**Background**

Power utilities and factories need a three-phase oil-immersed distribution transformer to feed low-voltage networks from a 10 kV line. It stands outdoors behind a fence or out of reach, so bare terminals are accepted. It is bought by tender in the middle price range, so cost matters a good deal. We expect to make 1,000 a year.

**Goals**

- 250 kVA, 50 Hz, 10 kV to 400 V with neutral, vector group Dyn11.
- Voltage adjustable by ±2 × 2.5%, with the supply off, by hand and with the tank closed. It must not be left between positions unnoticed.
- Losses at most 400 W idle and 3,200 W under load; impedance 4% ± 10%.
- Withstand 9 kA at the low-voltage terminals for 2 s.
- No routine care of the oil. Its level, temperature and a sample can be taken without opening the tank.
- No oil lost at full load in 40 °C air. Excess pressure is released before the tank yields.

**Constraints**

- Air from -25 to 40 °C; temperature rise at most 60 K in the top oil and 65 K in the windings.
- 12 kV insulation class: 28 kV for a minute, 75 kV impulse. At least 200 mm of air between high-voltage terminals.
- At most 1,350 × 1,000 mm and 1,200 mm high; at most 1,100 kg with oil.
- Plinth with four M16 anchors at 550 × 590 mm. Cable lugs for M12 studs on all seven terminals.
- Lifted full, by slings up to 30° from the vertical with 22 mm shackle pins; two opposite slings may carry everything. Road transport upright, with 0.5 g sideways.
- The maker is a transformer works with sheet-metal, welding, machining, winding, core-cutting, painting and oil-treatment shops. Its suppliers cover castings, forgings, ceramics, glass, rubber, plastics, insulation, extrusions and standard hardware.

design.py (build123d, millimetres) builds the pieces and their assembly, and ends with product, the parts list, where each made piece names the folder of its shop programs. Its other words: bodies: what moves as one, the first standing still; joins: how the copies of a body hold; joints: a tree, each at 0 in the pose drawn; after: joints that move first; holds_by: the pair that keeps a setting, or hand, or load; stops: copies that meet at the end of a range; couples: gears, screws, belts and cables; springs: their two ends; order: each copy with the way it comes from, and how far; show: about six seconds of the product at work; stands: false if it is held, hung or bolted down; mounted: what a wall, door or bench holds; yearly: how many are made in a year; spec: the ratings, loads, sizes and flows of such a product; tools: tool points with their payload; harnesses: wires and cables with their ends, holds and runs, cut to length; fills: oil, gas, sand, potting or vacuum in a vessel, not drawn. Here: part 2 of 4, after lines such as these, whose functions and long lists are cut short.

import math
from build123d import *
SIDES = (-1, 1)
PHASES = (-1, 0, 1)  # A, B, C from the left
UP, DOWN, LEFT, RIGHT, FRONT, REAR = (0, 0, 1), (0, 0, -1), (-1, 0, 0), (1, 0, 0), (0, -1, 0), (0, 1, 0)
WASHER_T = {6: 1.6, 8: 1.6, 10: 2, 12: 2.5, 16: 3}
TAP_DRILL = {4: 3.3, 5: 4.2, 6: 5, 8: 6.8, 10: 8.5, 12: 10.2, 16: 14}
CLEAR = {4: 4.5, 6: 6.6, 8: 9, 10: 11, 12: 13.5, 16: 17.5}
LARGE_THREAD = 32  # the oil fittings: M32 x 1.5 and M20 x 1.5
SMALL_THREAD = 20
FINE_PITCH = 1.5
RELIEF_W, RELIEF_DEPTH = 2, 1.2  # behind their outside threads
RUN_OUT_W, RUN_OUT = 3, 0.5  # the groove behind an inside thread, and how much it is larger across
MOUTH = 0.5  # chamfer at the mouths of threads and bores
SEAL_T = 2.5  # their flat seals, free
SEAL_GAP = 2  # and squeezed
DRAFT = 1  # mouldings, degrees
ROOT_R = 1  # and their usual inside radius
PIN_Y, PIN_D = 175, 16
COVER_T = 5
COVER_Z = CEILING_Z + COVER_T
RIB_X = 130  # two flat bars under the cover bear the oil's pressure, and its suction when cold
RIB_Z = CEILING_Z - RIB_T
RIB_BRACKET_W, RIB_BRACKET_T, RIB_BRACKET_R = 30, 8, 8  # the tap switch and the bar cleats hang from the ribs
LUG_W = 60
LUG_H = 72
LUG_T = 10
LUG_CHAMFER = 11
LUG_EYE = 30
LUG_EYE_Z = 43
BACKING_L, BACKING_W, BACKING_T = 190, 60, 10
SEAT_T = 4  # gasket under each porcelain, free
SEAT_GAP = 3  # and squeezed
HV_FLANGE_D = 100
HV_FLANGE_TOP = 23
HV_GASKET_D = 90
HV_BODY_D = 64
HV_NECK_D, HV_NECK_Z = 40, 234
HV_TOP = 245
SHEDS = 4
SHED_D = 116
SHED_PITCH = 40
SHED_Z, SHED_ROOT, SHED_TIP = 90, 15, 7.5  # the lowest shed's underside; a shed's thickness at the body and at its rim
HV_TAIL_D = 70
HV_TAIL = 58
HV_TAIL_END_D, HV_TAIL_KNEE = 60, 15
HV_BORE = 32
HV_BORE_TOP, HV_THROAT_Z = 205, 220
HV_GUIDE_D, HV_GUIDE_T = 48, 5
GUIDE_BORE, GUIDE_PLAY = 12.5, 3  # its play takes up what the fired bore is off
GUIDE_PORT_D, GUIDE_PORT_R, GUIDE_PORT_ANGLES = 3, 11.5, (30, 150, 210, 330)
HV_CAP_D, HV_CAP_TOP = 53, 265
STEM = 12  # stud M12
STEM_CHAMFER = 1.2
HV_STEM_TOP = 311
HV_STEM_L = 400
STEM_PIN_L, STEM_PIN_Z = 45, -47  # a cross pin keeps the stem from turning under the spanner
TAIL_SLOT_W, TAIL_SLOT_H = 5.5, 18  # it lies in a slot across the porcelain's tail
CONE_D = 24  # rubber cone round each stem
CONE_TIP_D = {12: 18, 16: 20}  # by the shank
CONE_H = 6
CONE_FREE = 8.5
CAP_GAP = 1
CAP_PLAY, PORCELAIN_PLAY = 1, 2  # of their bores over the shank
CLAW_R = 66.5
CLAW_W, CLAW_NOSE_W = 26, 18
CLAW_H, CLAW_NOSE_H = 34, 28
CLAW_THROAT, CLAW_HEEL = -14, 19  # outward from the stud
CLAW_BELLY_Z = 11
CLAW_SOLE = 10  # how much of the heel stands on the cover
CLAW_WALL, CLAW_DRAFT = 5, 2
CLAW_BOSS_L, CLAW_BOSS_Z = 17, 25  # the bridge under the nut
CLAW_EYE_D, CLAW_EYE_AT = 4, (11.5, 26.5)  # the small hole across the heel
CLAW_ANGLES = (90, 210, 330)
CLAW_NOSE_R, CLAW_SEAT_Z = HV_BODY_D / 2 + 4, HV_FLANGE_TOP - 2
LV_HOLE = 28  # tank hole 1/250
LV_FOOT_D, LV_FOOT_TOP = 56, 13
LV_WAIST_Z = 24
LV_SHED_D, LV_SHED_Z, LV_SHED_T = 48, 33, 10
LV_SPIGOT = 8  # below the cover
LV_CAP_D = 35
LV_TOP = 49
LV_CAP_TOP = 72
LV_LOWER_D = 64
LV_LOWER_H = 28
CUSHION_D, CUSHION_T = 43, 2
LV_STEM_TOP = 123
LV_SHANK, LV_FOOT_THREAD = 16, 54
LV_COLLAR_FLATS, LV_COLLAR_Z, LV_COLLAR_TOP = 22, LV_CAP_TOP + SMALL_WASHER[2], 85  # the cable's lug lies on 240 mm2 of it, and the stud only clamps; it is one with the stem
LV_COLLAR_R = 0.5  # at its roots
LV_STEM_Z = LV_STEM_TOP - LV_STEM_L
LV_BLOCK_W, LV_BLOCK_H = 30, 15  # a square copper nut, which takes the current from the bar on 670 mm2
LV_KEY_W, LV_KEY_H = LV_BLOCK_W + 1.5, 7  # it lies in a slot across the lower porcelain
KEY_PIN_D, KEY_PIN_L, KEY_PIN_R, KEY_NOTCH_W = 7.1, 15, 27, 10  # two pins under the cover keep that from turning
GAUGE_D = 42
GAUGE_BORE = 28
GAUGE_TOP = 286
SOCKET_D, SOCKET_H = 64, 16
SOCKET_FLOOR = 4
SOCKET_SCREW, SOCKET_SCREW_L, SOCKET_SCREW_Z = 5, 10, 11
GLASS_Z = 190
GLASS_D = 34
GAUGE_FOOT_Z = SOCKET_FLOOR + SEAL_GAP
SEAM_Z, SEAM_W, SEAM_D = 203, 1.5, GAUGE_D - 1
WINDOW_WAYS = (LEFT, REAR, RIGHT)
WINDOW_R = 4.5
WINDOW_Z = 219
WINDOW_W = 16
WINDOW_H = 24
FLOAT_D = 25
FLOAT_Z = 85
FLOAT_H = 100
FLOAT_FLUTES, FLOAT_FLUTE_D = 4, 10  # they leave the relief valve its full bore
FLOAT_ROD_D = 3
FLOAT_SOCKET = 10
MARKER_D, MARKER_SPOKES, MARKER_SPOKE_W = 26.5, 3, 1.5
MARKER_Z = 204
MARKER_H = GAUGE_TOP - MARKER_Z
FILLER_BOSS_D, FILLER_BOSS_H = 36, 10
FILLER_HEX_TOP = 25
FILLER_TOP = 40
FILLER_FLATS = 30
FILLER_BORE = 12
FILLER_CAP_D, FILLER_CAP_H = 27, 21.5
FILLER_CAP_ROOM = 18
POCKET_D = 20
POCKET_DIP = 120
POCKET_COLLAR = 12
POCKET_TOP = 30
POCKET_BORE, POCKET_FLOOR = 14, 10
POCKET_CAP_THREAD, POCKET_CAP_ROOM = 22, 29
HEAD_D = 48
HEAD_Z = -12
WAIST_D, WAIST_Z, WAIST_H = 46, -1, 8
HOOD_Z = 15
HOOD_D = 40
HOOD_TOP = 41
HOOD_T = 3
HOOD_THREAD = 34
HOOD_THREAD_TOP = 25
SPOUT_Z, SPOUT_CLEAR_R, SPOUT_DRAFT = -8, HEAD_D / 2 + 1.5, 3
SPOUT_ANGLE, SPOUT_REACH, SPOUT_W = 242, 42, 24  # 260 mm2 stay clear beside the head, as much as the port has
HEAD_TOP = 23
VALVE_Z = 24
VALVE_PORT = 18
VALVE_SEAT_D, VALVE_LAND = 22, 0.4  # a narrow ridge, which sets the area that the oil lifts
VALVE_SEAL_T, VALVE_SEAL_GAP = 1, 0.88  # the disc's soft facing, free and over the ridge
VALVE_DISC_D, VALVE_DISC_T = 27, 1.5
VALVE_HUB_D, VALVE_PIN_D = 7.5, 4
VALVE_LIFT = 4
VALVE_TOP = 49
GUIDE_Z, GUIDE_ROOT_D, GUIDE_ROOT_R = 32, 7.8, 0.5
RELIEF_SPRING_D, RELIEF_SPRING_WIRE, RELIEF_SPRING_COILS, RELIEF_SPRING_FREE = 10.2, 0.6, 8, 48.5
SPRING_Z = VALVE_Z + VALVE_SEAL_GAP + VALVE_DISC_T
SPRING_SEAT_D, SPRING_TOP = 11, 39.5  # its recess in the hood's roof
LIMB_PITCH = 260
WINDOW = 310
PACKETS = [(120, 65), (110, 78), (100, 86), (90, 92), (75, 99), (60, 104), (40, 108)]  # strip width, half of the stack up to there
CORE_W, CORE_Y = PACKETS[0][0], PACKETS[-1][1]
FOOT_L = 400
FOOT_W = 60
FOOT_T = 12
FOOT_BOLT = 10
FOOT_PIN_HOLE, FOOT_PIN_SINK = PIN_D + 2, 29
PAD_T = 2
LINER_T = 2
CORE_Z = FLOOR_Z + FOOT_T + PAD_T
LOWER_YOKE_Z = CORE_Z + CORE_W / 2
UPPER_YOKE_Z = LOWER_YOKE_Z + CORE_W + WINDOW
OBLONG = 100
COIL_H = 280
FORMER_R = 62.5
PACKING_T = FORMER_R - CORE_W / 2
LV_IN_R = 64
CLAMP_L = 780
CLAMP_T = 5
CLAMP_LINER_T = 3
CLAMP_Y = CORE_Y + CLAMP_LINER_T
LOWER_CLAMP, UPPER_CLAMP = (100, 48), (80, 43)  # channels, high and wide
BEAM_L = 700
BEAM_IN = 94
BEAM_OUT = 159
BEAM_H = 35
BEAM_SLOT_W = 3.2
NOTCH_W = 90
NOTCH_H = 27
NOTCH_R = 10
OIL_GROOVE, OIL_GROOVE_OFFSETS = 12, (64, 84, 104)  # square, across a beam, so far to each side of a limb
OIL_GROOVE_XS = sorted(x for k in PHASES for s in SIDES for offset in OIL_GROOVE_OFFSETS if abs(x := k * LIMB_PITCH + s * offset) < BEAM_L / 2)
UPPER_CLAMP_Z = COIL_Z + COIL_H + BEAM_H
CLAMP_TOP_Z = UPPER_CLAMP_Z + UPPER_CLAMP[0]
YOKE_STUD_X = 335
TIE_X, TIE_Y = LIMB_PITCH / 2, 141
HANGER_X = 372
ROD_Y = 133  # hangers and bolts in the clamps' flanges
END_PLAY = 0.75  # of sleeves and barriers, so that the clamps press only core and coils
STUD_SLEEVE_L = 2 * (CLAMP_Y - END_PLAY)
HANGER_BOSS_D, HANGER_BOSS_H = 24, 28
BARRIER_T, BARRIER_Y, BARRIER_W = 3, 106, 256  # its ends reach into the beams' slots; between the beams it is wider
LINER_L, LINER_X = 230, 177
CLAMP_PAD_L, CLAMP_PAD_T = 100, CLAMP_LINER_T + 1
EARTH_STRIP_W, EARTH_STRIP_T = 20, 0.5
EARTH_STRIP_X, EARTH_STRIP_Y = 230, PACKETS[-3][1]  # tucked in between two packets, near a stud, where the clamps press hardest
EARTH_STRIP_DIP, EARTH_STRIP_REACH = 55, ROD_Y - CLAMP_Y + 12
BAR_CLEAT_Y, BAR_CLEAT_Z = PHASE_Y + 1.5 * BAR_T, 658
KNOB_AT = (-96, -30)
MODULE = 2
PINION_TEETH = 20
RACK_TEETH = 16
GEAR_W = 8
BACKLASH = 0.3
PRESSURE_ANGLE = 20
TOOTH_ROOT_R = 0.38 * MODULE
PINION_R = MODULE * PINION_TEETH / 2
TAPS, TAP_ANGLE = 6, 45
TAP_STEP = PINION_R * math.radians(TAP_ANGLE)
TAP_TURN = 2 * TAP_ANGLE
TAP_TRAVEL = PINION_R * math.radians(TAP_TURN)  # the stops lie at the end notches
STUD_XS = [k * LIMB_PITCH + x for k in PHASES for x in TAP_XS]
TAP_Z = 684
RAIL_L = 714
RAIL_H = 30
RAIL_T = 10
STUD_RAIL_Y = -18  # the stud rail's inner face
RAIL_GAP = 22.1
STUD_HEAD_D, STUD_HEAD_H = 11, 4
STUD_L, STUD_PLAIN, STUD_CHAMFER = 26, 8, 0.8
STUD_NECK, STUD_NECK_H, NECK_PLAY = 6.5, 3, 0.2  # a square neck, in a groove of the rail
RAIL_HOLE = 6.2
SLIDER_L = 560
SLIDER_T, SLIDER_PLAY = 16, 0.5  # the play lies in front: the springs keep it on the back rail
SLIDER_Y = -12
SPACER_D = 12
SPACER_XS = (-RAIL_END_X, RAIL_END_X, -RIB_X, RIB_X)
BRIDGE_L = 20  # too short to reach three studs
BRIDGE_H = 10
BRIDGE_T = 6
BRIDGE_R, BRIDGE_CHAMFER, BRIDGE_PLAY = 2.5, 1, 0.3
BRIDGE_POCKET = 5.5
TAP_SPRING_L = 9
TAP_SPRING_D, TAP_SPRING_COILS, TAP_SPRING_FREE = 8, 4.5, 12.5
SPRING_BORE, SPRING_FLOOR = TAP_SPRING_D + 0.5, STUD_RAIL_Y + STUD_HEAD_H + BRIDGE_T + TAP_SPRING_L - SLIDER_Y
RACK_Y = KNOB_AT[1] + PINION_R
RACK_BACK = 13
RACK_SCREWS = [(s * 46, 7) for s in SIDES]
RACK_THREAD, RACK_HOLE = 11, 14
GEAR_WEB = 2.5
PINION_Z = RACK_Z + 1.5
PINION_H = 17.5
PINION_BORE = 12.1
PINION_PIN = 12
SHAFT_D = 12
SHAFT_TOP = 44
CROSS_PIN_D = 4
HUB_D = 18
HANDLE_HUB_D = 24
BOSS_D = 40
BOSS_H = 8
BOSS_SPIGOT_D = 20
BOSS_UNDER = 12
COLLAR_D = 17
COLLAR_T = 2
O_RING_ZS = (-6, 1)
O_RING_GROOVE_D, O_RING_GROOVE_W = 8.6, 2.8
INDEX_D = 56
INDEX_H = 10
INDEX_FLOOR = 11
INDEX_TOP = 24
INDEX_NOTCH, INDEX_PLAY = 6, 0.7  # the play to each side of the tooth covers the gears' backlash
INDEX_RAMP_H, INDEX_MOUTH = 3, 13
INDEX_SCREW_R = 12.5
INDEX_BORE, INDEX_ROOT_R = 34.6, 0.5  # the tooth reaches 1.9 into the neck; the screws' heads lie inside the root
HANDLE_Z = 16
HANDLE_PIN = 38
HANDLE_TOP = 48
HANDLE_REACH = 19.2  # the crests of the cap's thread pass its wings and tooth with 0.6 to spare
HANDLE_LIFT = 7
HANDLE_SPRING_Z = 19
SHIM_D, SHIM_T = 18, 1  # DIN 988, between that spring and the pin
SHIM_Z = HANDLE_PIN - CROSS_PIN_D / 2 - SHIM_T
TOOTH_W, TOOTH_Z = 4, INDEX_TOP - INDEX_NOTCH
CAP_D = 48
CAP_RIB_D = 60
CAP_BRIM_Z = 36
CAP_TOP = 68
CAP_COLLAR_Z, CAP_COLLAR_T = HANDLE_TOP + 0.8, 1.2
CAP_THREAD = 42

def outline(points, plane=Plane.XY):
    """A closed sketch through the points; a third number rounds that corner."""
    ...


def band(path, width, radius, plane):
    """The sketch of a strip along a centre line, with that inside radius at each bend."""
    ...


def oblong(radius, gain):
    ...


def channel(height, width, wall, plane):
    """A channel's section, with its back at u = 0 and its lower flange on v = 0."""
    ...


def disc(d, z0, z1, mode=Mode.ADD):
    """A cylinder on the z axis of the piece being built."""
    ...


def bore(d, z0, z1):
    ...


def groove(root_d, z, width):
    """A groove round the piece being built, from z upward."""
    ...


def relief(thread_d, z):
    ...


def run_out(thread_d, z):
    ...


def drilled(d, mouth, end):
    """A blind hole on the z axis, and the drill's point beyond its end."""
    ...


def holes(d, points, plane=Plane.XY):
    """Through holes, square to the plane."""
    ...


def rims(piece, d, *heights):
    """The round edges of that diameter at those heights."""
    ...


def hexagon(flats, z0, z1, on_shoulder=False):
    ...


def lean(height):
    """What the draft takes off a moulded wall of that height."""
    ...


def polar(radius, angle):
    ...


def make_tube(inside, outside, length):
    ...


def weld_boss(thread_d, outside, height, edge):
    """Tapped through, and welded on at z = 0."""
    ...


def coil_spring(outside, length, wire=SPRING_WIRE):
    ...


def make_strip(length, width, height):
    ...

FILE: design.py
def rib_bracket(thread_d, z):
    """Welded under a rib. The origin is on its tapped hole, which lies at the height z."""
    half = RIB_BRACKET_W / 2
    with BuildPart() as piece:
        extrude(outline([(-half, -half, RIB_BRACKET_R), (half, -half, RIB_BRACKET_R), (half, RIB_Z - z), (-half, RIB_Z - z)], Plane.XZ), RIB_BRACKET_T, dir=REAR)
        holes(thread_d, [(0, 0)], Plane.XZ)
    return piece.part


def make_switch_bracket():
    return rib_bracket(6, TAP_Z)


def make_bar_bracket():
    return rib_bracket(8, BAR_CLEAT_Z)


def make_lifting_lug():
    with BuildPart() as piece:
        with BuildSketch(Plane.XZ) as plate:
            Rectangle(LUG_W, LUG_H, align=(Align.CENTER, Align.MIN))
            chamfer(plate.vertices().group_by(Axis.Y)[-1], LUG_CHAMFER)
        extrude(amount=LUG_T / 2, both=True)
        holes(LUG_EYE, [(0, LUG_EYE_Z)], Plane.XZ)
    return piece.part


def make_lug_backing():
    return make_strip(BACKING_W, BACKING_L, BACKING_T)


def make_hanger_boss():
    return weld_boss(12, HANGER_BOSS_D, HANGER_BOSS_H, 1)


def make_gauge_socket():
    """The tube seals on its floor, where the float also comes to rest; the set screw keeps the windows' way."""
    with BuildPart() as piece:
        disc(SOCKET_D, 0, SOCKET_H)
        chamfer(rims(piece, SOCKET_D, SOCKET_H), 1.5)
        bore(GAUGE_D, SOCKET_FLOOR, SOCKET_H)
        run_out(GAUGE_D, SOCKET_FLOOR)
        Hole(VALVE_PORT / 2)
        chamfer(rims(piece, GAUGE_D, SOCKET_H), MOUTH)
        with BuildSketch(Plane.XZ), Locations((0, SOCKET_SCREW_Z)):
            Circle(SOCKET_SCREW / 2)
        extrude(amount=SOCKET_D, dir=REAR, mode=Mode.SUBTRACT)
    return piece.part


def make_filler_boss():
    return weld_boss(SMALL_THREAD, FILLER_BOSS_D, FILLER_BOSS_H, 1)


def make_filler_neck():
    hex_z = FILLER_BOSS_H + SEAL_GAP
    with BuildPart() as piece:
        disc(SMALL_THREAD, 1, FILLER_TOP)
        chamfer(rims(piece, SMALL_THREAD, 1, FILLER_TOP), 1)
        add(hexagon(FILLER_FLATS, hex_z, FILLER_HEX_TOP))
        relief(SMALL_THREAD, hex_z - RELIEF_W)
        relief(SMALL_THREAD, FILLER_HEX_TOP)
        Hole(FILLER_BORE / 2)
        chamfer(rims(piece, FILLER_BORE, 1, FILLER_TOP), MOUTH)
    return piece.part


def make_filler_cap():
    """Fluted for the fingers."""
    r, crown_r, flutes, flute_r, flute_depth = FILLER_CAP_D / 2, 6, 6, 3, 0.6
    with BuildPart() as piece:
        revolve(outline([(0, 0), (r, 0), (r - lean(FILLER_CAP_H), FILLER_CAP_H, crown_r), (0, FILLER_CAP_H)], Plane.XZ))
        with BuildSketch(), PolarLocations(r + flute_r - flute_depth, flutes):
            Circle(flute_r)
        extrude(amount=FILLER_CAP_H, taper=-DRAFT, mode=Mode.SUBTRACT)
        bore(SMALL_THREAD, 0, FILLER_CAP_ROOM)
        fillet(rims(piece, SMALL_THREAD, FILLER_CAP_ROOM), 1)
    return piece.part


def make_thermometer_pocket():
    collar_d, bottom = 30, -COVER_T - POCKET_DIP
    with BuildPart() as piece:
        disc(POCKET_D, bottom, 0)
        disc(collar_d, 0, POCKET_COLLAR)
        disc(SMALL_THREAD, POCKET_COLLAR, POCKET_TOP)
        relief(SMALL_THREAD, POCKET_COLLAR)
        chamfer(rims(piece, POCKET_D, bottom) + rims(piece, SMALL_THREAD, POCKET_TOP), 1)
        chamfer(rims(piece, collar_d, POCKET_COLLAR), MOUTH)
        drilled(POCKET_BORE, POCKET_TOP, bottom + POCKET_FLOOR)
    return piece.part


def make_pocket_cap():
    outside, height = 30, 42
    with BuildPart() as piece:
        disc(outside, 0, height)
        chamfer(rims(piece, outside, height), 1.5)
        bore(SMALL_THREAD, 0, POCKET_CAP_THREAD)
        drilled(SMALL_THREAD - FINE_PITCH, 0, POCKET_CAP_ROOM)
        chamfer(rims(piece, SMALL_THREAD, 0) + rims(piece, outside, 0), MOUTH)
    return piece.part


# Bushings


def cone_seat(top, shank):
    """The end of a porcelain's profile: from its top face down the seat of the rubber cone to the bore."""
    return [(CONE_D / 2, top), (CONE_TIP_D[shank] / 2, top - CONE_H), ((shank + PORCELAIN_PLAY) / 2, top - CONE_H)]


def make_hv_porcelain():
    body, tip, tail, flange, neck, drip = HV_BODY_D / 2, SHED_D / 2, HV_TAIL_D / 2, HV_FLANGE_D / 2, HV_NECK_D / 2, 1
    profile = [(HV_BORE / 2, -HV_TAIL), (HV_TAIL_END_D / 2, -HV_TAIL, 4), (tail, -HV_TAIL_KNEE), (tail, SEAT_GAP)]
    profile += [(flange, SEAT_GAP, 3), (flange, HV_FLANGE_TOP, 6), (body, HV_FLANGE_TOP, 3)]
    for i in range(SHEDS):
        z = SHED_Z + i * SHED_PITCH
        profile += [(body, z, 4), (tip, z - drip, 3.5), (tip, z - drip + SHED_TIP, 4)]
        profile += [(body, z + SHED_ROOT, 5)] if i < SHEDS - 1 else [(body - 2, z + SHED_ROOT + 1, 10), (neck, HV_NECK_Z, 5)]
    profile += [(neck, HV_TOP, 2), *cone_seat(HV_TOP, STEM), ((STEM + PORCELAIN_PLAY) / 2, HV_THROAT_Z), (HV_BORE / 2, HV_BORE_TOP)]
    with BuildPart() as piece:
        revolve(outline(profile, Plane.XZ))
        # Seats for the claws keep it from turning
        with BuildSketch(Plane.XY.offset(CLAW_SEAT_Z)), PolarLocations(CLAW_NOSE_R - 0.5, len(CLAW_ANGLES), CLAW_ANGLES[0]):
            Rectangle(flange, CLAW_NOSE_W + 4, align=(Align.MIN, Align.CENTER))
        extrude(amount=HV_FLANGE_TOP - CLAW_SEAT_Z, mode=Mode.SUBTRACT)
        with BuildSketch(Plane.YZ), Locations((0, -HV_TAIL)):
            SlotOverall(2 * TAIL_SLOT_H, TAIL_SLOT_W, rotation=90)
        extrude(amount=tail, both=True, mode=Mode.SUBTRACT)
    return piece.part


def make_hv_cap():
    """The origin is on the face that presses the cone."""
    r, skirt, drop, top = HV_CAP_D / 2, HV_NECK_D / 2 + 1, 5, HV_CAP_TOP - HV_TOP - CAP_GAP
    with BuildPart() as piece:
        revolve(outline([(0, 0), (skirt, 0), (skirt, -drop), (r, -drop, 3), (r, top, 14), (0, top)], Plane.XZ))
        Hole((STEM + CAP_PLAY) / 2)
    return piece.part


def cone_seal(shank):
    """The cap squeezes this cone against stem and porcelain."""
    with BuildPart() as piece:
        revolve(outline([(shank / 2, 0), (CONE_TIP_D[shank] / 2, 0), (CONE_D / 2, CONE_H), (CONE_D / 2 - 1, CONE_FREE), (shank / 2, CONE_FREE)], Plane.XZ))
    return piece.part


def make_stem_seal():
    return cone_seal(STEM)


def make_lv_stem_seal():
    return cone_seal(LV_SHANK)


def make_hv_stem():
    """Threaded M12 from both ends; the origin is its top."""
    with BuildPart() as piece:
        disc(STEM, -HV_STEM_L, 0)
        chamfer(rims(piece, STEM, 0, -HV_STEM_L), STEM_CHAMFER)
        holes(CROSS_PIN_D, [(0, STEM_PIN_Z - HV_STEM_TOP)], Plane.YZ)
    return piece.part


def make_lv_stem():
    """One piece of half-hard copper, which is never heated. It is screwed into its block by the hexagon collar, and so clamps the bushing."""
    with BuildPart() as piece:
        disc(LV_SHANK, LV_STEM_Z, LV_COLLAR_Z)
        add(hexagon(LV_COLLAR_FLATS, LV_COLLAR_Z, LV_COLLAR_TOP))
        disc(STEM, LV_COLLAR_TOP, LV_STEM_TOP)
        chamfer(rims(piece, LV_SHANK, LV_STEM_Z) + rims(piece, STEM, LV_STEM_TOP), STEM_CHAMFER)
        fillet(rims(piece, LV_SHANK, LV_COLLAR_Z) + rims(piece, STEM, LV_COLLAR_TOP), LV_COLLAR_R)
    return piece.part


def make_lv_stem_block():
    """Tapped for the stem; the palm's nut locks it there, and presses the flanks of its thread with 10 kN."""
    with BuildPart() as piece:
        add(make_strip(LV_BLOCK_W, LV_BLOCK_W, LV_BLOCK_H))
        Hole(LV_SHANK / 2)
    return piece.part


def make_hv_stem_guide():
    """Centres the stem in the porcelain's tail and lets oil in."""
    spigot_d, spigot_h = HV_BORE - GUIDE_PLAY, 5
    with BuildPart() as piece:
        disc(HV_GUIDE_D, -HV_GUIDE_T, 0)
        disc(spigot_d, 0, spigot_h)
        chamfer(rims(piece, spigot_d, spigot_h), MOUTH)
        Hole(GUIDE_BORE / 2)
        holes(GUIDE_PORT_D, [polar(GUIDE_PORT_R, angle) for angle in GUIDE_PORT_ANGLES])
    return piece.part


def claw_plan(inset, z):
    """Round at the heel, and narrower at the nose."""
    nose, heel, narrow, wide = CLAW_NOSE_R - CLAW_R + inset, CLAW_HEEL - inset, CLAW_NOSE_W / 2 - inset, CLAW_W / 2 - inset
    return outline([(nose, -narrow, narrow - 3), (heel, -wide, wide - 2), (heel, wide, wide - 2), (nose, narrow, narrow - 3)], Plane.XY.offset(z))


def crown_edges(piece):
    """The edges of a claw above its parting line."""
    return [e for e in piece.edges() if e.bounding_box().min.Z > CLAW_SEAT_Z + 1]


def cast_claw():
    """A die-cast shell, open below: its heel stands on the cover and its nose presses the porcelain's flange. The origin is on the stud."""
    nose, slope, hole, boss, roof = CLAW_NOSE_R - CLAW_R, math.tan(math.radians(CLAW_DRAFT)), CLEAR[10] / 2, CLAW_BOSS_L / 2, CLAW_H - CLAW_WALL
    back = [(CLAW_HEEL, CLAW_H), (CLAW_THROAT, CLAW_H, 25), (nose, CLAW_NOSE_H)]
    belly = [(nose, CLAW_SEAT_Z), (CLAW_THROAT, CLAW_SEAT_Z, 3), (CLAW_THROAT + 4, CLAW_BELLY_Z, 8), (CLAW_HEEL - CLAW_SOLE, 0), (CLAW_HEEL, 0)]
    ceiling = [(CLAW_HEEL, roof), (boss + 1, roof, 1.5), (boss, CLAW_BOSS_Z, 1.5), (-boss, CLAW_BOSS_Z, 1.5), (-boss - 1, roof, 1.5), (CLAW_THROAT, roof, 10), (nose, CLAW_NOSE_H - CLAW_WALL)]
    with BuildPart() as room:
        extrude(claw_plan(CLAW_WALL - CLAW_SEAT_Z * slope, 0), CLAW_H, taper=CLAW_DRAFT)
        extrude(outline([(nose, 0), (CLAW_HEEL, 0), *ceiling], Plane.XZ), CLAW_W, both=True, mode=Mode.INTERSECT)
        fillet(crown_edges(room), 1)
    with BuildPart() as piece:
        extrude(claw_plan(0, CLAW_SEAT_Z), CLAW_H - CLAW_SEAT_Z, taper=CLAW_DRAFT)
        extrude(outline([(nose, 0), (CLAW_HEEL, 0), *back], Plane.XZ), CLAW_W, both=True, mode=Mode.INTERSECT)
        fillet(crown_edges(piece), 2)
        loft([claw_plan(CLAW_SEAT_Z * slope, 0), claw_plan(0, CLAW_SEAT_Z)])
        extrude(outline([*belly, (CLAW_HEEL, CLAW_H), (nose, CLAW_H)], Plane.XZ), CLAW_W, both=True, mode=Mode.INTERSECT)
        add(room.part, mode=Mode.SUBTRACT)
        revolve(outline([(0, CLAW_SEAT_Z), (hole + (CLAW_H - CLAW_SEAT_Z) * slope, CLAW_SEAT_Z), (hole, CLAW_H), (0, CLAW_H)], Plane.XZ), mode=Mode.SUBTRACT)
    return piece.part


def make_claw():
    with BuildPart() as piece:
        add(cast_claw())
        holes(CLAW_EYE_D, [CLAW_EYE_AT], Plane.XZ)
    return piece.part


def make_lv_porcelain():
    spigot, foot, shed, waist, bottom = LV_HOLE / 2 - 1, LV_FOOT_D / 2, LV_SHED_D / 2, LV_CAP_D / 2, -COVER_T - LV_SPIGOT
    profile = [((LV_SHANK + PORCELAIN_PLAY) / 2, bottom), (spigot, bottom, 1), (spigot, SEAT_GAP), (foot, SEAT_GAP, 2), (foot, LV_FOOT_TOP, 7), (waist, LV_WAIST_Z, 6)]
    profile += [(waist, LV_SHED_Z, 2), (shed, LV_SHED_Z + 1, 1.5), (shed, LV_SHED_Z + 0.6 * LV_SHED_T, 2), (waist - 1, LV_SHED_Z + LV_SHED_T, 3)]
    with BuildPart() as piece:
        revolve(outline([*profile, (waist - 1, LV_TOP, 1), *cone_seat(LV_TOP, LV_SHANK)], Plane.XZ))
    return piece.part


def make_lv_cap():
    top = LV_CAP_TOP - LV_TOP - CAP_GAP
    with BuildPart() as piece:
        disc(LV_CAP_D, 0, top)
        fillet(rims(piece, LV_CAP_D, 0, top), 3)
        Hole((LV_SHANK + CAP_PLAY) / 2)
    return piece.part


def make_lv_lower_porcelain():
    """Its socket takes the upper half's spigot, its slot the stem's block, and its notches the cover's pins."""
    r, floor = LV_LOWER_D / 2, LV_LOWER_H + CUSHION_T - LV_SPIGOT - 4
    with BuildPart() as piece:
        revolve(outline([(0, -LV_KEY_H), (r, -LV_KEY_H, 5), (r, LV_LOWER_H, 2), (0, LV_LOWER_H)], Plane.XZ))
        bore(LV_HOLE, floor, LV_LOWER_H)
        Hole((LV_SHANK + PORCELAIN_PLAY) / 2)
        with BuildSketch():
            Rectangle(LV_KEY_W, 2 * LV_LOWER_D)
        extrude(amount=-LV_KEY_H, mode=Mode.SUBTRACT)
        with BuildSketch(Plane.XY.offset(LV_LOWER_H)), PolarLocations(r, 2, 90):
            SlotCenterToCenter(2 * (r - KEY_PIN_R + 1), KEY_NOTCH_W)
        extrude(amount=-KEY_PIN_L, mode=Mode.SUBTRACT)
    return piece.part


def make_lv_cushion():
    return make_tube(LV_HOLE - 1, CUSHION_D, CUSHION_T)


# Flat seals, drawn at their free thickness about their middle plane


def flat_seal(inside, outside, thickness=SEAL_T):
    with BuildPart() as piece:
        disc(outside, -thickness / 2, thickness / 2)
        Hole(inside / 2)
    return piece.part


def make_hv_gasket():
    return flat_seal(HV_TAIL_D + 1, HV_GASKET_D, SEAT_T)


def make_lv_gasket():
    return flat_seal(LV_HOLE - 1, LV_FOOT_D - 4, SEAT_T)


def make_large_seal():
    return flat_seal(LARGE_THREAD - 2 * RELIEF_DEPTH - 0.8, GAUGE_D)  # grips in the thread's relief


def make_filler_seal():
    return flat_seal(SMALL_THREAD - 2 * RELIEF_DEPTH - 0.5, FILLER_CAP_D)  # grips in the thread's relief


def make_relief_seal():
    return flat_seal(VALVE_PORT, VALVE_DISC_D - 1, VALVE_SEAL_T)


# Oil gauge and relief valve


def make_gauge_tube():
    """Bored out at the top for the glass."""
    with BuildPart() as piece:
        disc(GAUGE_D, GAUGE_FOOT_Z, GAUGE_TOP)
        chamfer(rims(piece, GAUGE_D, GAUGE_FOOT_Z, GAUGE_TOP), 1)
        groove(SEAM_D, SEAM_Z, SEAM_W)
        Hole(GAUGE_BORE / 2)
        bore(GLASS_D + 0.5, GLASS_Z, GAUGE_TOP)
        chamfer(rims(piece, GLASS_D + 0.5, GAUGE_TOP), MOUTH)
        for way in WINDOW_WAYS:
            with BuildSketch(Plane((0, 0, WINDOW_Z), x_dir=UP, z_dir=way)):
                RectangleRounded(WINDOW_H, WINDOW_W, WINDOW_R)
            extrude(amount=GAUGE_D, mode=Mode.SUBTRACT)
    return piece.part


def make_gauge_glass():
    return make_tube(GAUGE_BORE, GLASS_D, GAUGE_TOP - GLASS_Z - 2 * SEAL_GAP)


def make_gauge_head():
    """Presses the glass between its seals; its top is the relief valve's seat."""
    r, flank, inner, outer = HEAD_D / 2, 2, (VALVE_SEAT_D - VALVE_LAND) / 2, (VALVE_SEAT_D + VALVE_LAND) / 2
    waist = [(r, WAIST_Z), (WAIST_D / 2, WAIST_Z + flank), (WAIST_D / 2, WAIST_Z + WAIST_H - flank), (r, WAIST_Z + WAIST_H)]
    with BuildPart() as piece:
        revolve(outline([(0, HEAD_Z), (r, HEAD_Z), *waist, (r, HOOD_Z, 1), (0, HOOD_Z)], Plane.XZ))
        disc(HOOD_THREAD, HOOD_Z, HEAD_TOP)
        relief(HOOD_THREAD, HOOD_Z)
        chamfer(rims(piece, HOOD_THREAD, HEAD_TOP), 1)
        revolve(outline([(0, HEAD_TOP), (outer + VALVE_Z - HEAD_TOP, HEAD_TOP), (outer, VALVE_Z), (0, VALVE_Z)], Plane.XZ))
        bore(GAUGE_D, HEAD_Z, 0)
        run_out(GAUGE_D, -RUN_OUT_W)
        bore(VALVE_PORT, 0, VALVE_Z)
        revolve(outline([(0, VALVE_Z - inner), (inner, VALVE_Z), (0, VALVE_Z)], Plane.XZ), mode=Mode.SUBTRACT)
        chamfer(rims(piece, GAUGE_D, HEAD_Z), MOUTH)
    return piece.part


def make_relief_disc():
    with BuildPart() as piece:
        disc(VALVE_DISC_D, SPRING_Z - VALVE_DISC_T, SPRING_Z)
        disc(VALVE_HUB_D, SPRING_Z, GUIDE_Z - VALVE_LIFT)
        disc(VALVE_PIN_D, SPRING_Z, VALVE_TOP)
        chamfer(rims(piece, VALVE_PIN_D, VALVE_TOP), MOUTH)
    return piece.part


def make_relief_spring():
    """Long and soft: it presses with 5.7 N, which 0.15 bar lifts, and with only 6.3 N at full lift."""
    return coil_spring(RELIEF_SPRING_D, SPRING_TOP - SPRING_Z, RELIEF_SPRING_WIRE)


def make_relief_hood():
    """Seats the spring and guides the disc; its spout turns vented oil downward."""
    r, thread, roof = HOOD_D / 2, HOOD_THREAD / 2, HOOD_TOP - HOOD_T

    def spout(inset):
        with BuildSketch(Plane.XY.offset(SPOUT_Z)) as plan, Locations((SPOUT_REACH / 2, 0)):
            RectangleRounded(SPOUT_REACH - 2 * inset, SPOUT_W - 2 * inset, HOOD_T + 2 - inset)
        return plan.sketch

    with BuildPart() as piece:
        extrude(spout(0), HOOD_TOP - SPOUT_Z, taper=DRAFT)
        with BuildSketch(Plane.XY.offset(SPOUT_Z)):
            Circle(SPOUT_CLEAR_R)
        extrude(amount=HOOD_Z - SPOUT_Z, taper=SPOUT_DRAFT, mode=Mode.SUBTRACT)
        revolve(outline([(0, HOOD_Z), (r, HOOD_Z), (r - lean(HOOD_TOP - HOOD_Z), HOOD_TOP, 2), (0, HOOD_TOP)], Plane.XZ))
        revolve(outline([(0, HOOD_Z), (thread, HOOD_Z), (thread, HOOD_THREAD_TOP), (thread - lean(roof - HOOD_THREAD_TOP), roof, 1), (0, roof)], Plane.XZ), mode=Mode.SUBTRACT)
        extrude(spout(HOOD_T), roof - SPOUT_Z, taper=DRAFT, mode=Mode.SUBTRACT)
        bore(SPRING_SEAT_D, roof, SPRING_TOP)
        revolve(outline([(0, GUIDE_Z), (VALVE_HUB_D / 2, GUIDE_Z), (GUIDE_ROOT_D / 2, SPRING_TOP), (0, SPRING_TOP)], Plane.XZ))
        fillet(rims(piece, GUIDE_ROOT_D, SPRING_TOP), GUIDE_ROOT_R)
        bore(VALVE_PIN_D + 0.3, GUIDE_Z, HOOD_TOP)
    return piece.part


def make_float():
    r = FLOAT_D / 2
    with BuildPart() as piece:
        revolve(outline([(0, 0), (r - 1.2, 0, 1.5), (r, FLOAT_H / 2), (r - 1.2, FLOAT_H, 3), (0, FLOAT_H)], Plane.XZ))
        with BuildSketch(Plane.XY.offset(FLOAT_H / 2)), PolarLocations(r, FLOAT_FLUTES, 180 / FLOAT_FLUTES):
            Circle(FLOAT_FLUTE_D / 2)
        extrude(amount=FLOAT_H / 2, both=True, taper=-DRAFT, mode=Mode.SUBTRACT)
        bore(FLOAT_ROD_D + 0.1, FLOAT_H - FLOAT_SOCKET, FLOAT_H)
    return piece.part


def make_float_rod():
    with BuildPart() as piece:
        disc(FLOAT_ROD_D, 0, MARKER_Z - FLOAT_Z - FLOAT_H + 2 * FLOAT_SOCKET)
    return piece.part


def make_level_marker():
    """A tube on three spokes, so that it never narrows the way to the relief port."""
    r, wall, hub, socket, lead_in = MARKER_D / 2, 1.2, 3, (FLOAT_ROD_D + 0.05) / 2, 0.4
    foot = r - lean(MARKER_H)
    with BuildPart() as piece:
        revolve(outline([(0, 0), (foot, 0), (r, MARKER_H), (r - wall, MARKER_H), (foot - wall, wall), (hub, wall), (hub - lean(FLOAT_SOCKET), FLOAT_SOCKET), (0, FLOAT_SOCKET)], Plane.XZ))
        revolve(outline([(0, 0), (socket + lead_in, 0), (socket, lead_in), (socket + 0.1, FLOAT_SOCKET), (0, FLOAT_SOCKET)], Plane.XZ), mode=Mode.SUBTRACT)
        with BuildSketch():
            Circle(foot - wall)
            Circle(hub, mode=Mode.SUBTRACT)
            with PolarLocations(foot / 2, MARKER_SPOKES):
                Rectangle(foot, MARKER_SPOKE_W, mode=Mode.SUBTRACT)
        extrude(amount=wall, mode=Mode.SUBTRACT)
    return piece.part

# Tap switch; rails and slider lie along x, with their front face on y = 0


def make_switch_boss():
    """Seal-welded round its spigot under the cover, so that the screw holes stay dry."""
    recess_z = BOSS_H - COLLAR_T - 0.3
    with BuildPart() as piece:
        disc(BOSS_D, 0, BOSS_H)
        disc(BOSS_SPIGOT_D, -BOSS_UNDER, 0)
        Hole(SHAFT_D / 2)
        bore(COLLAR_D + 0.5, recess_z, BOSS_H)
        chamfer(rims(piece, SHAFT_D, recess_z), 0.8)
        chamfer(rims(piece, BOSS_D, BOSS_H) + rims(piece, BOSS_SPIGOT_D, -BOSS_UNDER), MOUTH)
        holes(4, [(s * INDEX_SCREW_R, 0) for s in SIDES])
    return piece.part


def make_back_rail():
    with BuildPart() as piece:
        with BuildSketch(Plane.XZ):
            Rectangle(RAIL_L, RAIL_H)
        extrude(amount=RAIL_T, dir=REAR)
        holes(CLEAR[6], [(x, 0) for x in SPACER_XS], Plane.XZ)
    return piece.part


def make_stud_rail():
    with BuildPart() as piece:
        add(make_back_rail())
        holes(RAIL_HOLE, [(x, 0) for x in STUD_XS], Plane.XZ)
        with BuildSketch(Plane.XZ.offset(-RAIL_T)), GridLocations(LIMB_PITCH, 0, len(PHASES), 1):
            SlotOverall(TAPS * TAP_STEP, STUD_NECK + NECK_PLAY)
        extrude(amount=STUD_NECK_H + NECK_PLAY, mode=Mode.SUBTRACT)
    return piece.part


def make_rail_spacer():
    """Parts the rails; the slider runs on its small end."""
    with BuildPart() as piece:
        disc(SPACER_D + 6, 0, SLIDER_Y - STUD_RAIL_Y - SLIDER_PLAY)
        disc(SPACER_D - 0.2, 0, RAIL_GAP)
        chamfer(rims(piece, SPACER_D - 0.2, RAIL_GAP), MOUTH)
        Hole(RAIL_HOLE / 2)
    return piece.part


def make_tap_slider():
    with BuildPart() as piece:
        with BuildSketch(Plane.XZ):
            Rectangle(SLIDER_L, RAIL_H)
            with GridLocations(2 * RIB_X, 0, 2, 1):
                SlotCenterToCenter(2 * TAP_TRAVEL, SPACER_D, mode=Mode.SUBTRACT)
        extrude(amount=SLIDER_T, dir=REAR)
        with BuildSketch(Plane.XZ), GridLocations(LIMB_PITCH, 0, len(PHASES), 1):
            RectangleRounded(BRIDGE_L + BRIDGE_PLAY, BRIDGE_H + BRIDGE_PLAY, BRIDGE_R)
        extrude(amount=BRIDGE_POCKET, dir=REAR, mode=Mode.SUBTRACT)
        with BuildSketch(Plane.XZ), GridLocations(LIMB_PITCH, 0, len(PHASES), 1):
            Circle(SPRING_BORE / 2)
        extrude(amount=SPRING_FLOOR, dir=REAR, mode=Mode.SUBTRACT)
        with Locations([(KNOB_AT[0] + x, RACK_Y + y - SLIDER_Y) for x, y in RACK_SCREWS]):
            bore(4, RAIL_H / 2 - RACK_THREAD, RAIL_H / 2)
            bore(TAP_DRILL[4], RAIL_H / 2 - RACK_HOLE, RAIL_H / 2)
    return piece.part


def make_tap_stud():
    """Its square neck keeps it from turning as the nuts are tightened."""
    with BuildPart() as piece:
        disc(STUD_HEAD_D, 0, STUD_HEAD_H)
        disc(6, -STUD_L, 0)
        chamfer(rims(piece, STUD_HEAD_D, STUD_HEAD_H) + rims(piece, 6, -STUD_L), STUD_CHAMFER)
        with BuildSketch():
            Rectangle(STUD_NECK, STUD_NECK)
        extrude(amount=-STUD_NECK_H)
    return piece.part


def make_tap_bridge():
    """Joins two neighbouring studs; its face is on z = 0."""
    with BuildPart() as piece:
        with BuildSketch():
            RectangleRounded(BRIDGE_L, BRIDGE_H, BRIDGE_R)
        extrude(amount=BRIDGE_T)
        chamfer(piece.edges().group_by(Axis.Z)[0], BRIDGE_CHAMFER)
    return piece.part


def make_tap_spring():
    """It presses the bridge with 22 N."""
    return coil_spring(TAP_SPRING_D, TAP_SPRING_L)


def make_tap_rack():
    """Teeth toward -y; the origin is on the pitch line, in the middle of a gap."""
    pitch, slope, root = math.pi * MODULE, math.tan(math.radians(PRESSURE_ANGLE)), 1.25 * MODULE
    half, pockets, pocket_l, pocket_w, rib = pitch / 4 - BACKLASH / 4, 2, 41, 6.5, 2
    tooth = [(-half + MODULE * slope, -MODULE), (half - MODULE * slope, -MODULE), (half + root * slope, root), (-half - root * slope, root)]
    with BuildPart() as piece:
        with BuildSketch() as plan:
            with Locations((0, (root + RACK_BACK) / 2)):
                Rectangle(RACK_TEETH * pitch, RACK_BACK - root)
            with GridLocations(pitch, 0, RACK_TEETH, 1):
                Polygon(tooth, align=None)
            fillet(plan.vertices().group_by(Axis.Y)[1].sort_by(Axis.X)[1:-1], TOOTH_ROOT_R)
        extrude(amount=GEAR_W)
        holes(CLEAR[4], RACK_SCREWS)
        with BuildSketch(), Locations((0, (root + RACK_BACK) / 2)), GridLocations(pocket_l + rib, 0, pockets, 1):
            RectangleRounded(pocket_l, pocket_w, 1.5)
        extrude(amount=GEAR_W - GEAR_WEB, taper=DRAFT, mode=Mode.SUBTRACT)
        fillet(piece.edges().filter_by_position(Axis.Z, GEAR_W - GEAR_WEB, GEAR_W - GEAR_WEB), 1)
    return piece.part


def moulded_pinion():
    pressure = math.radians(PRESSURE_ANGLE)
    base, root, tip = PINION_R * math.cos(pressure), PINION_R - 1.25 * MODULE, PINION_R + MODULE

    def half_tooth(radius):
        roll = math.acos(min(base / radius, 1))
        return math.degrees((math.pi * MODULE - BACKLASH) / (4 * PINION_R) + math.tan(pressure) - pressure - math.tan(roll) + roll)

    radii = [base + (tip - base) * i / 4 for i in range(5)]
    step, rim, core = 360 / PINION_TEETH, root - GEAR_WEB, PINION_BORE / 2 - 0.2
    with BuildPart() as piece:
        with BuildSketch() as plan:
            with BuildLine():
                for i in range(PINION_TEETH):
                    for s in SIDES:
                        Line(polar(root, i * step + s * half_tooth(base)), polar(base, i * step + s * half_tooth(base)))
                        Spline([polar(r, i * step + s * half_tooth(r)) for r in radii])
                    CenterArc((0, 0), tip, i * step - half_tooth(tip), 2 * half_tooth(tip))
                    CenterArc((0, 0), root, i * step + half_tooth(base), step - 2 * half_tooth(base))
            make_face()
            fillet([v for v in plan.vertices() if math.hypot(v.X, v.Y) < root + 0.01], TOOTH_ROOT_R)
        extrude(amount=GEAR_W, dir=UP)
        revolve(outline([(0, GEAR_WEB), (rim - lean(GEAR_W - GEAR_WEB), GEAR_WEB, 1), (rim, GEAR_W), (0, GEAR_W)], Plane.XZ), mode=Mode.SUBTRACT)
        revolve(outline([(0, GEAR_WEB), (HUB_D / 2, GEAR_WEB), (HUB_D / 2 - lean(PINION_H - GEAR_WEB), PINION_H), (0, PINION_H)], Plane.XZ))
        fillet(rims(piece, HUB_D, GEAR_WEB), ROOT_R)
        revolve(outline([(0, 0), (core, 0), (core - lean(PINION_H), PINION_H), (0, PINION_H)], Plane.XZ), mode=Mode.SUBTRACT)
    return piece.part


def make_tap_pinion():
    with BuildPart() as piece:
        add(moulded_pinion())
        Hole(PINION_BORE / 2)
        holes(CROSS_PIN_D, [(0, PINION_PIN)], Plane.YZ)
    return piece.part


def make_tap_shaft():
    """Its collar lies between the boss and the index ring."""
    d, bottom, collar_top = SHAFT_D - 0.06, PINION_Z - COVER_Z, BOSS_H - 0.3
    with BuildPart() as piece:
        disc(d, bottom, SHAFT_TOP)
        chamfer(rims(piece, d, bottom, SHAFT_TOP), 1)
        disc(COLLAR_D, collar_top - COLLAR_T, collar_top)
        for z in O_RING_ZS:
            groove(O_RING_GROOVE_D, z - O_RING_GROOVE_W / 2, O_RING_GROOVE_W)
        holes(CROSS_PIN_D, [(0, bottom + PINION_PIN), (0, HANDLE_PIN)], Plane.YZ)
    return piece.part


def make_index_ring():
    """Five notches take the handle's tooth, and ramps lead it into them; the cap screws onto its neck."""
    r, neck, wall = INDEX_D / 2, CAP_THREAD / 2, 3
    mouth, skirt_z = INDEX_BORE / 2, 0.5
    profile = [(0, BOSS_H), (r - wall - lean(BOSS_H), BOSS_H, 1.5), (r - wall, skirt_z), (r, skirt_z), (r - lean(INDEX_H), INDEX_H, 2), (neck, INDEX_H, ROOT_R),
               (neck, INDEX_TOP), (mouth, INDEX_TOP), (mouth - lean(INDEX_TOP - INDEX_FLOOR), INDEX_FLOOR, INDEX_ROOT_R), (0, INDEX_FLOOR)]
    half = TOOTH_W / 2 + INDEX_PLAY
    flank = [(half, TOOTH_Z, ROOT_R), (half + lean(INDEX_NOTCH - INDEX_RAMP_H), INDEX_TOP - INDEX_RAMP_H), (INDEX_MOUTH / 2, INDEX_TOP)]
    with BuildPart() as notch:
        extrude(outline(flank + [(-u, *rest) for u, *rest in flank[::-1]], Plane.YZ), r, dir=RIGHT)
    with BuildPart() as piece:
        revolve(outline(profile, Plane.XZ))
        Hole((SHAFT_D + 0.5) / 2)
        holes(CLEAR[4], [(s * INDEX_SCREW_R, 0) for s in SIDES])
        with PolarLocations(0, TAPS - 1, -90 - TAP_TURN, 2 * TAP_TURN, endpoint=True):
            add(notch.part, mode=Mode.SUBTRACT)
    return piece.part


def handle_socket(top):
    """The spring's well, and the shaft's hole in its floor."""
    shaft, well = (SHAFT_D + 0.1) / 2, SHIM_D / 2 + 0.25
    profile = [(0, HANDLE_Z), (shaft, HANDLE_Z), (shaft, HANDLE_SPRING_Z), (well, HANDLE_SPRING_Z, ROOT_R), (well + lean(top - HANDLE_SPRING_Z) / 2, top), (0, top)]
    with BuildPart() as room:
        revolve(outline(profile, Plane.XZ))
    return room.part


def make_tap_handle():
    """Lifted by the lips of its wings against its spring, it frees its tooth and turns the shaft by the pin in its slots."""
    hub, reach, wing_z, lip, lip_h = HANDLE_HUB_D / 2, HANDLE_REACH, INDEX_TOP + 3, 1.2, 2
    profile = [(-reach, TOOTH_Z), (0, TOOTH_Z), (0, wing_z), (reach, wing_z), (reach, HANDLE_TOP, 2), (-reach, HANDLE_TOP, 2)]
    with BuildPart() as wings:
        extrude(outline(profile, Plane.YZ), TOOTH_W / 2, both=True)
        fillet(wings.edges().filter_by(Axis.Y).filter_by_position(Axis.Z, TOOTH_Z, wing_z), 1.5)
    with BuildPart() as piece:
        revolve(outline([(0, HANDLE_Z), (hub, HANDLE_Z + 0.8, 1), (hub, HANDLE_TOP), (0, HANDLE_TOP)], Plane.XZ))
        add(wings.part)
        fillet([e for e in piece.edges().filter_by(Axis.Z) if abs(abs(e.center().X) - TOOTH_W / 2) < 1e-3 and abs(e.center().Y) < hub], 1)
        with BuildSketch(Plane.YZ), Locations((0, HANDLE_TOP - lip_h)):
            SlotOverall(2 * (reach - 1), lip_h)
        extrude(amount=TOOTH_W / 2 + lip, both=True)
        add(handle_socket(HANDLE_TOP), mode=Mode.SUBTRACT)
        with BuildSketch(Plane.YZ), Locations((0, HANDLE_PIN - HANDLE_LIFT / 2)):
            SlotCenterToCenter(HANDLE_LIFT, CROSS_PIN_D + 0.25, rotation=90)
        extrude(amount=HANDLE_HUB_D, both=True, mode=Mode.SUBTRACT)
    return piece.part


def make_handle_spring():
    """It holds the tooth in its notch with 4 N."""
    return coil_spring(SHIM_D - 1, SHIM_Z - HANDLE_SPRING_Z)


def make_tap_cap():
    """Keeps rain off the handle; four ribs give the fingers a hold. The collar under its roof lets it shut only on a handle that is down in a notch."""
    r, thread, reach, crown, dome_z, wall = CAP_D / 2, CAP_THREAD / 2, CAP_RIB_D / 2, 13, 54, 3
    roof, foot, top = CAP_TOP - wall, wall / 2, wall / 2 - lean(CAP_TOP - CAP_BRIM_Z)
    collar, flare = HANDLE_HUB_D / 2 - 0.5, lean(roof - CAP_COLLAR_Z)
    with BuildPart() as rib:
        extrude(outline([(0, CAP_BRIM_Z), (reach, CAP_BRIM_Z), (reach - 1, dome_z, 24), (crown - 3, CAP_TOP), (0, CAP_TOP)], Plane.XZ), wall, both=True)
        extrude(outline([(-foot, CAP_BRIM_Z), (foot, CAP_BRIM_Z), (top, CAP_TOP), (-top, CAP_TOP)], Plane.YZ), CAP_RIB_D, both=True, mode=Mode.INTERSECT)
    with BuildPart() as piece:
        revolve(outline([(0, CAP_BRIM_Z), (r, CAP_BRIM_Z), (r - lean(dome_z - CAP_BRIM_Z), dome_z, 18), (crown - 5, CAP_TOP), (0, CAP_TOP)], Plane.XZ))
        with PolarLocations(0, 4):
            add(rib.part)
        fillet(piece.edges(Select.NEW), ROOT_R)
        revolve(outline([(0, INDEX_H), (r - lean(CAP_BRIM_Z - INDEX_H), INDEX_H), (r, CAP_BRIM_Z), (0, CAP_BRIM_Z)], Plane.XZ))
        revolve(outline([(0, roof - wall), (crown + 1, roof - wall), (crown - 0.5, CAP_TOP, 1), (0, CAP_TOP)], Plane.XZ))
        revolve(outline([(0, INDEX_H), (thread + ROOT_R, INDEX_H), (thread, INDEX_H + ROOT_R), (thread, INDEX_TOP + 2), (thread - 0.5, dome_z - 1, 15), (crown - 4, roof, 3), (0, roof)], Plane.XZ), mode=Mode.SUBTRACT)
        revolve(outline([(collar - CAP_COLLAR_T, CAP_COLLAR_Z), (collar, CAP_COLLAR_Z), (collar + flare, roof + 1), (collar - CAP_COLLAR_T - flare, roof + 1)], Plane.XZ))
    return piece.part


# Core: each packet is one stack of mitred strips; the step laps are drawn as plain mitres


def stacked(strip):
    """strip gives the outline of a lamination from half of its width."""
    with BuildPart() as piece:
        for width, half_stack in PACKETS:
            extrude(outline(strip(width / 2), Plane.XZ), half_stack, both=True)
    return piece.part


def make_outer_limb():
    z = (WINDOW + CORE_W) / 2
    return stacked(lambda w: [(-w, w - z), (w, -w - z), (w, z + w), (-w, z - w)])


def make_centre_limb():
    z = (WINDOW + CORE_W) / 2
    return stacked(lambda w: [(-w, w - z), (0, -z), (w, w - z), (w, z - w), (0, z), (-w, z - w)])


def make_yoke():
    x = LIMB_PITCH
    return stacked(lambda w: [(-x - w, -w), (x + w, -w), (x - w, w), (w, w), (0, 0), (-w, w), (w - x, w)])


def make_upper_yoke():
    """It is laid upside down. The strips part for the earth strip, which is drawn as a slit"""
    with BuildPart() as piece:
        add(make_yoke())
        with BuildSketch(Plane.XY.offset(UPPER_YOKE_Z - CLAMP_TOP_Z)), Locations((EARTH_STRIP_X, -EARTH_STRIP_Y - EARTH_STRIP_T / 2)):
            Rectangle(EARTH_STRIP_W + 2, EARTH_STRIP_T)
        extrude(amount=EARTH_STRIP_DIP + 1, mode=Mode.SUBTRACT)
    return piece.part


def make_lower_clamp():
    height, width = LOWER_CLAMP
    with BuildPart() as piece:
        extrude(channel(height, width, CLAMP_T, Plane.YZ), CLAMP_L / 2, both=True)
        holes(CLEAR[16], [(s * YOKE_STUD_X, LOWER_YOKE_Z - CORE_Z) for s in SIDES], Plane.XZ)
        with Locations([(s * LIMB_PITCH, ROD_Y - CLAMP_Y) for s in SIDES]):
            bore(CLEAR[FOOT_BOLT], 0, CLAMP_T)
        with Locations([(s * TIE_X, TIE_Y - CLAMP_Y) for s in SIDES]):
            bore(CLEAR[12], height - CLAMP_T, height)
    return piece.part


def make_upper_clamp():
    """Tapped M8 where the rear one takes the core's earth strip."""
    height, width = UPPER_CLAMP
    with BuildPart() as piece:
        extrude(channel(height, width, CLAMP_T, Plane.YZ), CLAMP_L / 2, both=True)
        holes(CLEAR[16], [(s * YOKE_STUD_X, UPPER_YOKE_Z - UPPER_CLAMP_Z) for s in SIDES], Plane.XZ)
        with Locations([(s * TIE_X, TIE_Y - CLAMP_Y) for s in SIDES]):
            bore(CLEAR[12], 0, CLAMP_T)
        with Locations([(s * HANGER_X, ROD_Y - CLAMP_Y) for s in SIDES]):
            bore(CLEAR[12], height - CLAMP_T, height)
        with Locations((EARTH_STRIP_X, ROD_Y - CLAMP_Y)):
            bore(8, height - CLAMP_T, height)
    return piece.part


def make_core_foot():
    """Its countersinks lead the floor pins in, and clear their weld beads."""
    with BuildPart() as piece:
        add(make_strip(FOOT_W, FOOT_L, FOOT_T))
        holes(FOOT_BOLT, [(0, s * ROD_Y) for s in SIDES])
        with Locations(Plane(z_dir=DOWN, origin=(0, 0, 0), x_dir=RIGHT)), Locations([(0, s * PIN_Y) for s in SIDES]):
            CounterSinkHole(FOOT_PIN_HOLE / 2, FOOT_PIN_SINK / 2, counter_sink_angle=90)
    return piece.part


def make_foot_pad():
    with BuildPart() as piece:
        add(make_strip(FOOT_W + 10, 2 * (CLAMP_Y + LOWER_CLAMP[1]), PAD_T))
        holes(CLEAR[FOOT_BOLT], [(0, s * ROD_Y) for s in SIDES])
    return piece.part


def make_yoke_block():
    """Carries the lower yoke's steps on a core foot. The origin is under the yoke's middle."""
    steps = [(y, (CORE_W - width) / 2) for (_, inner), (width, outer) in zip(PACKETS, PACKETS[1:]) for y in (inner, outer)]
    with BuildPart() as piece:
        extrude(outline([(PACKETS[0][1], 0), *steps, (CORE_Y, 0)], Plane.YZ), FOOT_W / 2, both=True)
    return piece.part


def make_clamp_liner():
    """Two of them, with a pad between, part a yoke from its clamp."""
    with BuildPart() as piece:
        with BuildSketch(Plane.XZ):
            Rectangle(LINER_L, UPPER_CLAMP[0])
        extrude(amount=CLAMP_LINER_T, dir=REAR)
    return piece.part


def make_clamp_pad():
    """At its free thickness, about its middle plane."""
    with BuildPart() as piece:
        with BuildSketch(Plane.XZ):
            Rectangle(CLAMP_PAD_L, PACKETS[-1][0])
        extrude(amount=CLAMP_PAD_T / 2, both=True)
    return piece.part


def make_earth_strip():
    """The core's one earth: its tail lies between the upper yoke's strips. The origin is on the clamp's top, at its back."""
    y, z = EARTH_STRIP_Y - CLAMP_Y + EARTH_STRIP_T / 2, WASHER_T[8] + EARTH_STRIP_T / 2
    with BuildPart() as piece:
        extrude(band([(y, -EARTH_STRIP_DIP), (y, z), (EARTH_STRIP_REACH, z)], EARTH_STRIP_T, 2 * EARTH_STRIP_T, Plane.YZ), EARTH_STRIP_W / 2, both=True)
        holes(CLEAR[8], [(0, ROD_Y - CLAMP_Y)])
    return piece.part


def make_pressure_beam():
    """Carries the tie rods' pull into the coil ends; the notches pass oil and the LV leads, and the grooves open the ducts that it lies on. The origin is between the tie rods."""
    with BuildPart() as piece:
        with BuildSketch():
            with Locations((0, (BEAM_IN + BEAM_OUT) / 2 - TIE_Y)):
                Rectangle(BEAM_L, BEAM_OUT - BEAM_IN)
            with Locations([(s * TIE_X, BEAM_IN - TIE_Y) for s in SIDES]):
                Rectangle(BEAM_SLOT_W, 2 * (BARRIER_Y - BEAM_IN), mode=Mode.SUBTRACT)
            with Locations([(k * LIMB_PITCH, BEAM_IN - TIE_Y) for k in PHASES]):
                RectangleRounded(NOTCH_W, 2 * (CLAMP_Y - BEAM_IN), NOTCH_R, mode=Mode.SUBTRACT)
        extrude(amount=BEAM_H)
        with BuildSketch(Plane.XY.offset(BEAM_H)), GridLocations(LIMB_PITCH, 0, len(PHASES), 1):
            Rectangle(NOTCH_W, BEAM_OUT)
        extrude(amount=-NOTCH_H, mode=Mode.SUBTRACT)
        with BuildSketch(Plane.XY.offset(BEAM_H)), Locations([(x, 0) for x in OIL_GROOVE_XS]):
            Rectangle(OIL_GROOVE, BEAM_OUT)
        extrude(amount=-OIL_GROOVE, mode=Mode.SUBTRACT)
        holes(CLEAR[12], [(s * TIE_X, 0) for s in SIDES])
    return piece.part


def make_window_liner():
    return make_strip(LIMB_PITCH - CORE_W - 0.5, 2 * BEAM_IN - 0.5, LINER_T)


def make_phase_barrier():
    with BuildPart() as piece:
        add(make_strip(BARRIER_T, 2 * BARRIER_Y - 0.5, WINDOW - 2 * LINER_T - END_PLAY))
        with BuildSketch(Plane.YZ), Locations((0, WINDOW / 2 - LINER_T)):
            Rectangle(BARRIER_W, COIL_H - 4 * END_PLAY)
        extrude(amount=BARRIER_T / 2, both=True)
    return piece.part


def make_yoke_shield():
    return make_strip(2 * LIMB_PITCH + CORE_W, 2 * BEAM_IN, LINER_T)


def make_stud_sleeve():
    return make_tube(16.5, 22, STUD_SLEEVE_L)


def make_tie_rod_sleeve():
    return make_tube(12.5, 18, COIL_H - 2 * END_PLAY)


# Coils; they stand on z = 0


def make_core_cylinder():
    with BuildPart() as piece:
        extrude(oblong(LV_IN_R, 0) - oblong(FORMER_R, 0), COIL_H)
    return piece.part


def make_limb_packing():
    """Driven in beside the limb, it backs the LV coil's flat sides against a short circuit's inward force."""
    return make_strip(PACKING_T, OBLONG, COIL_H)
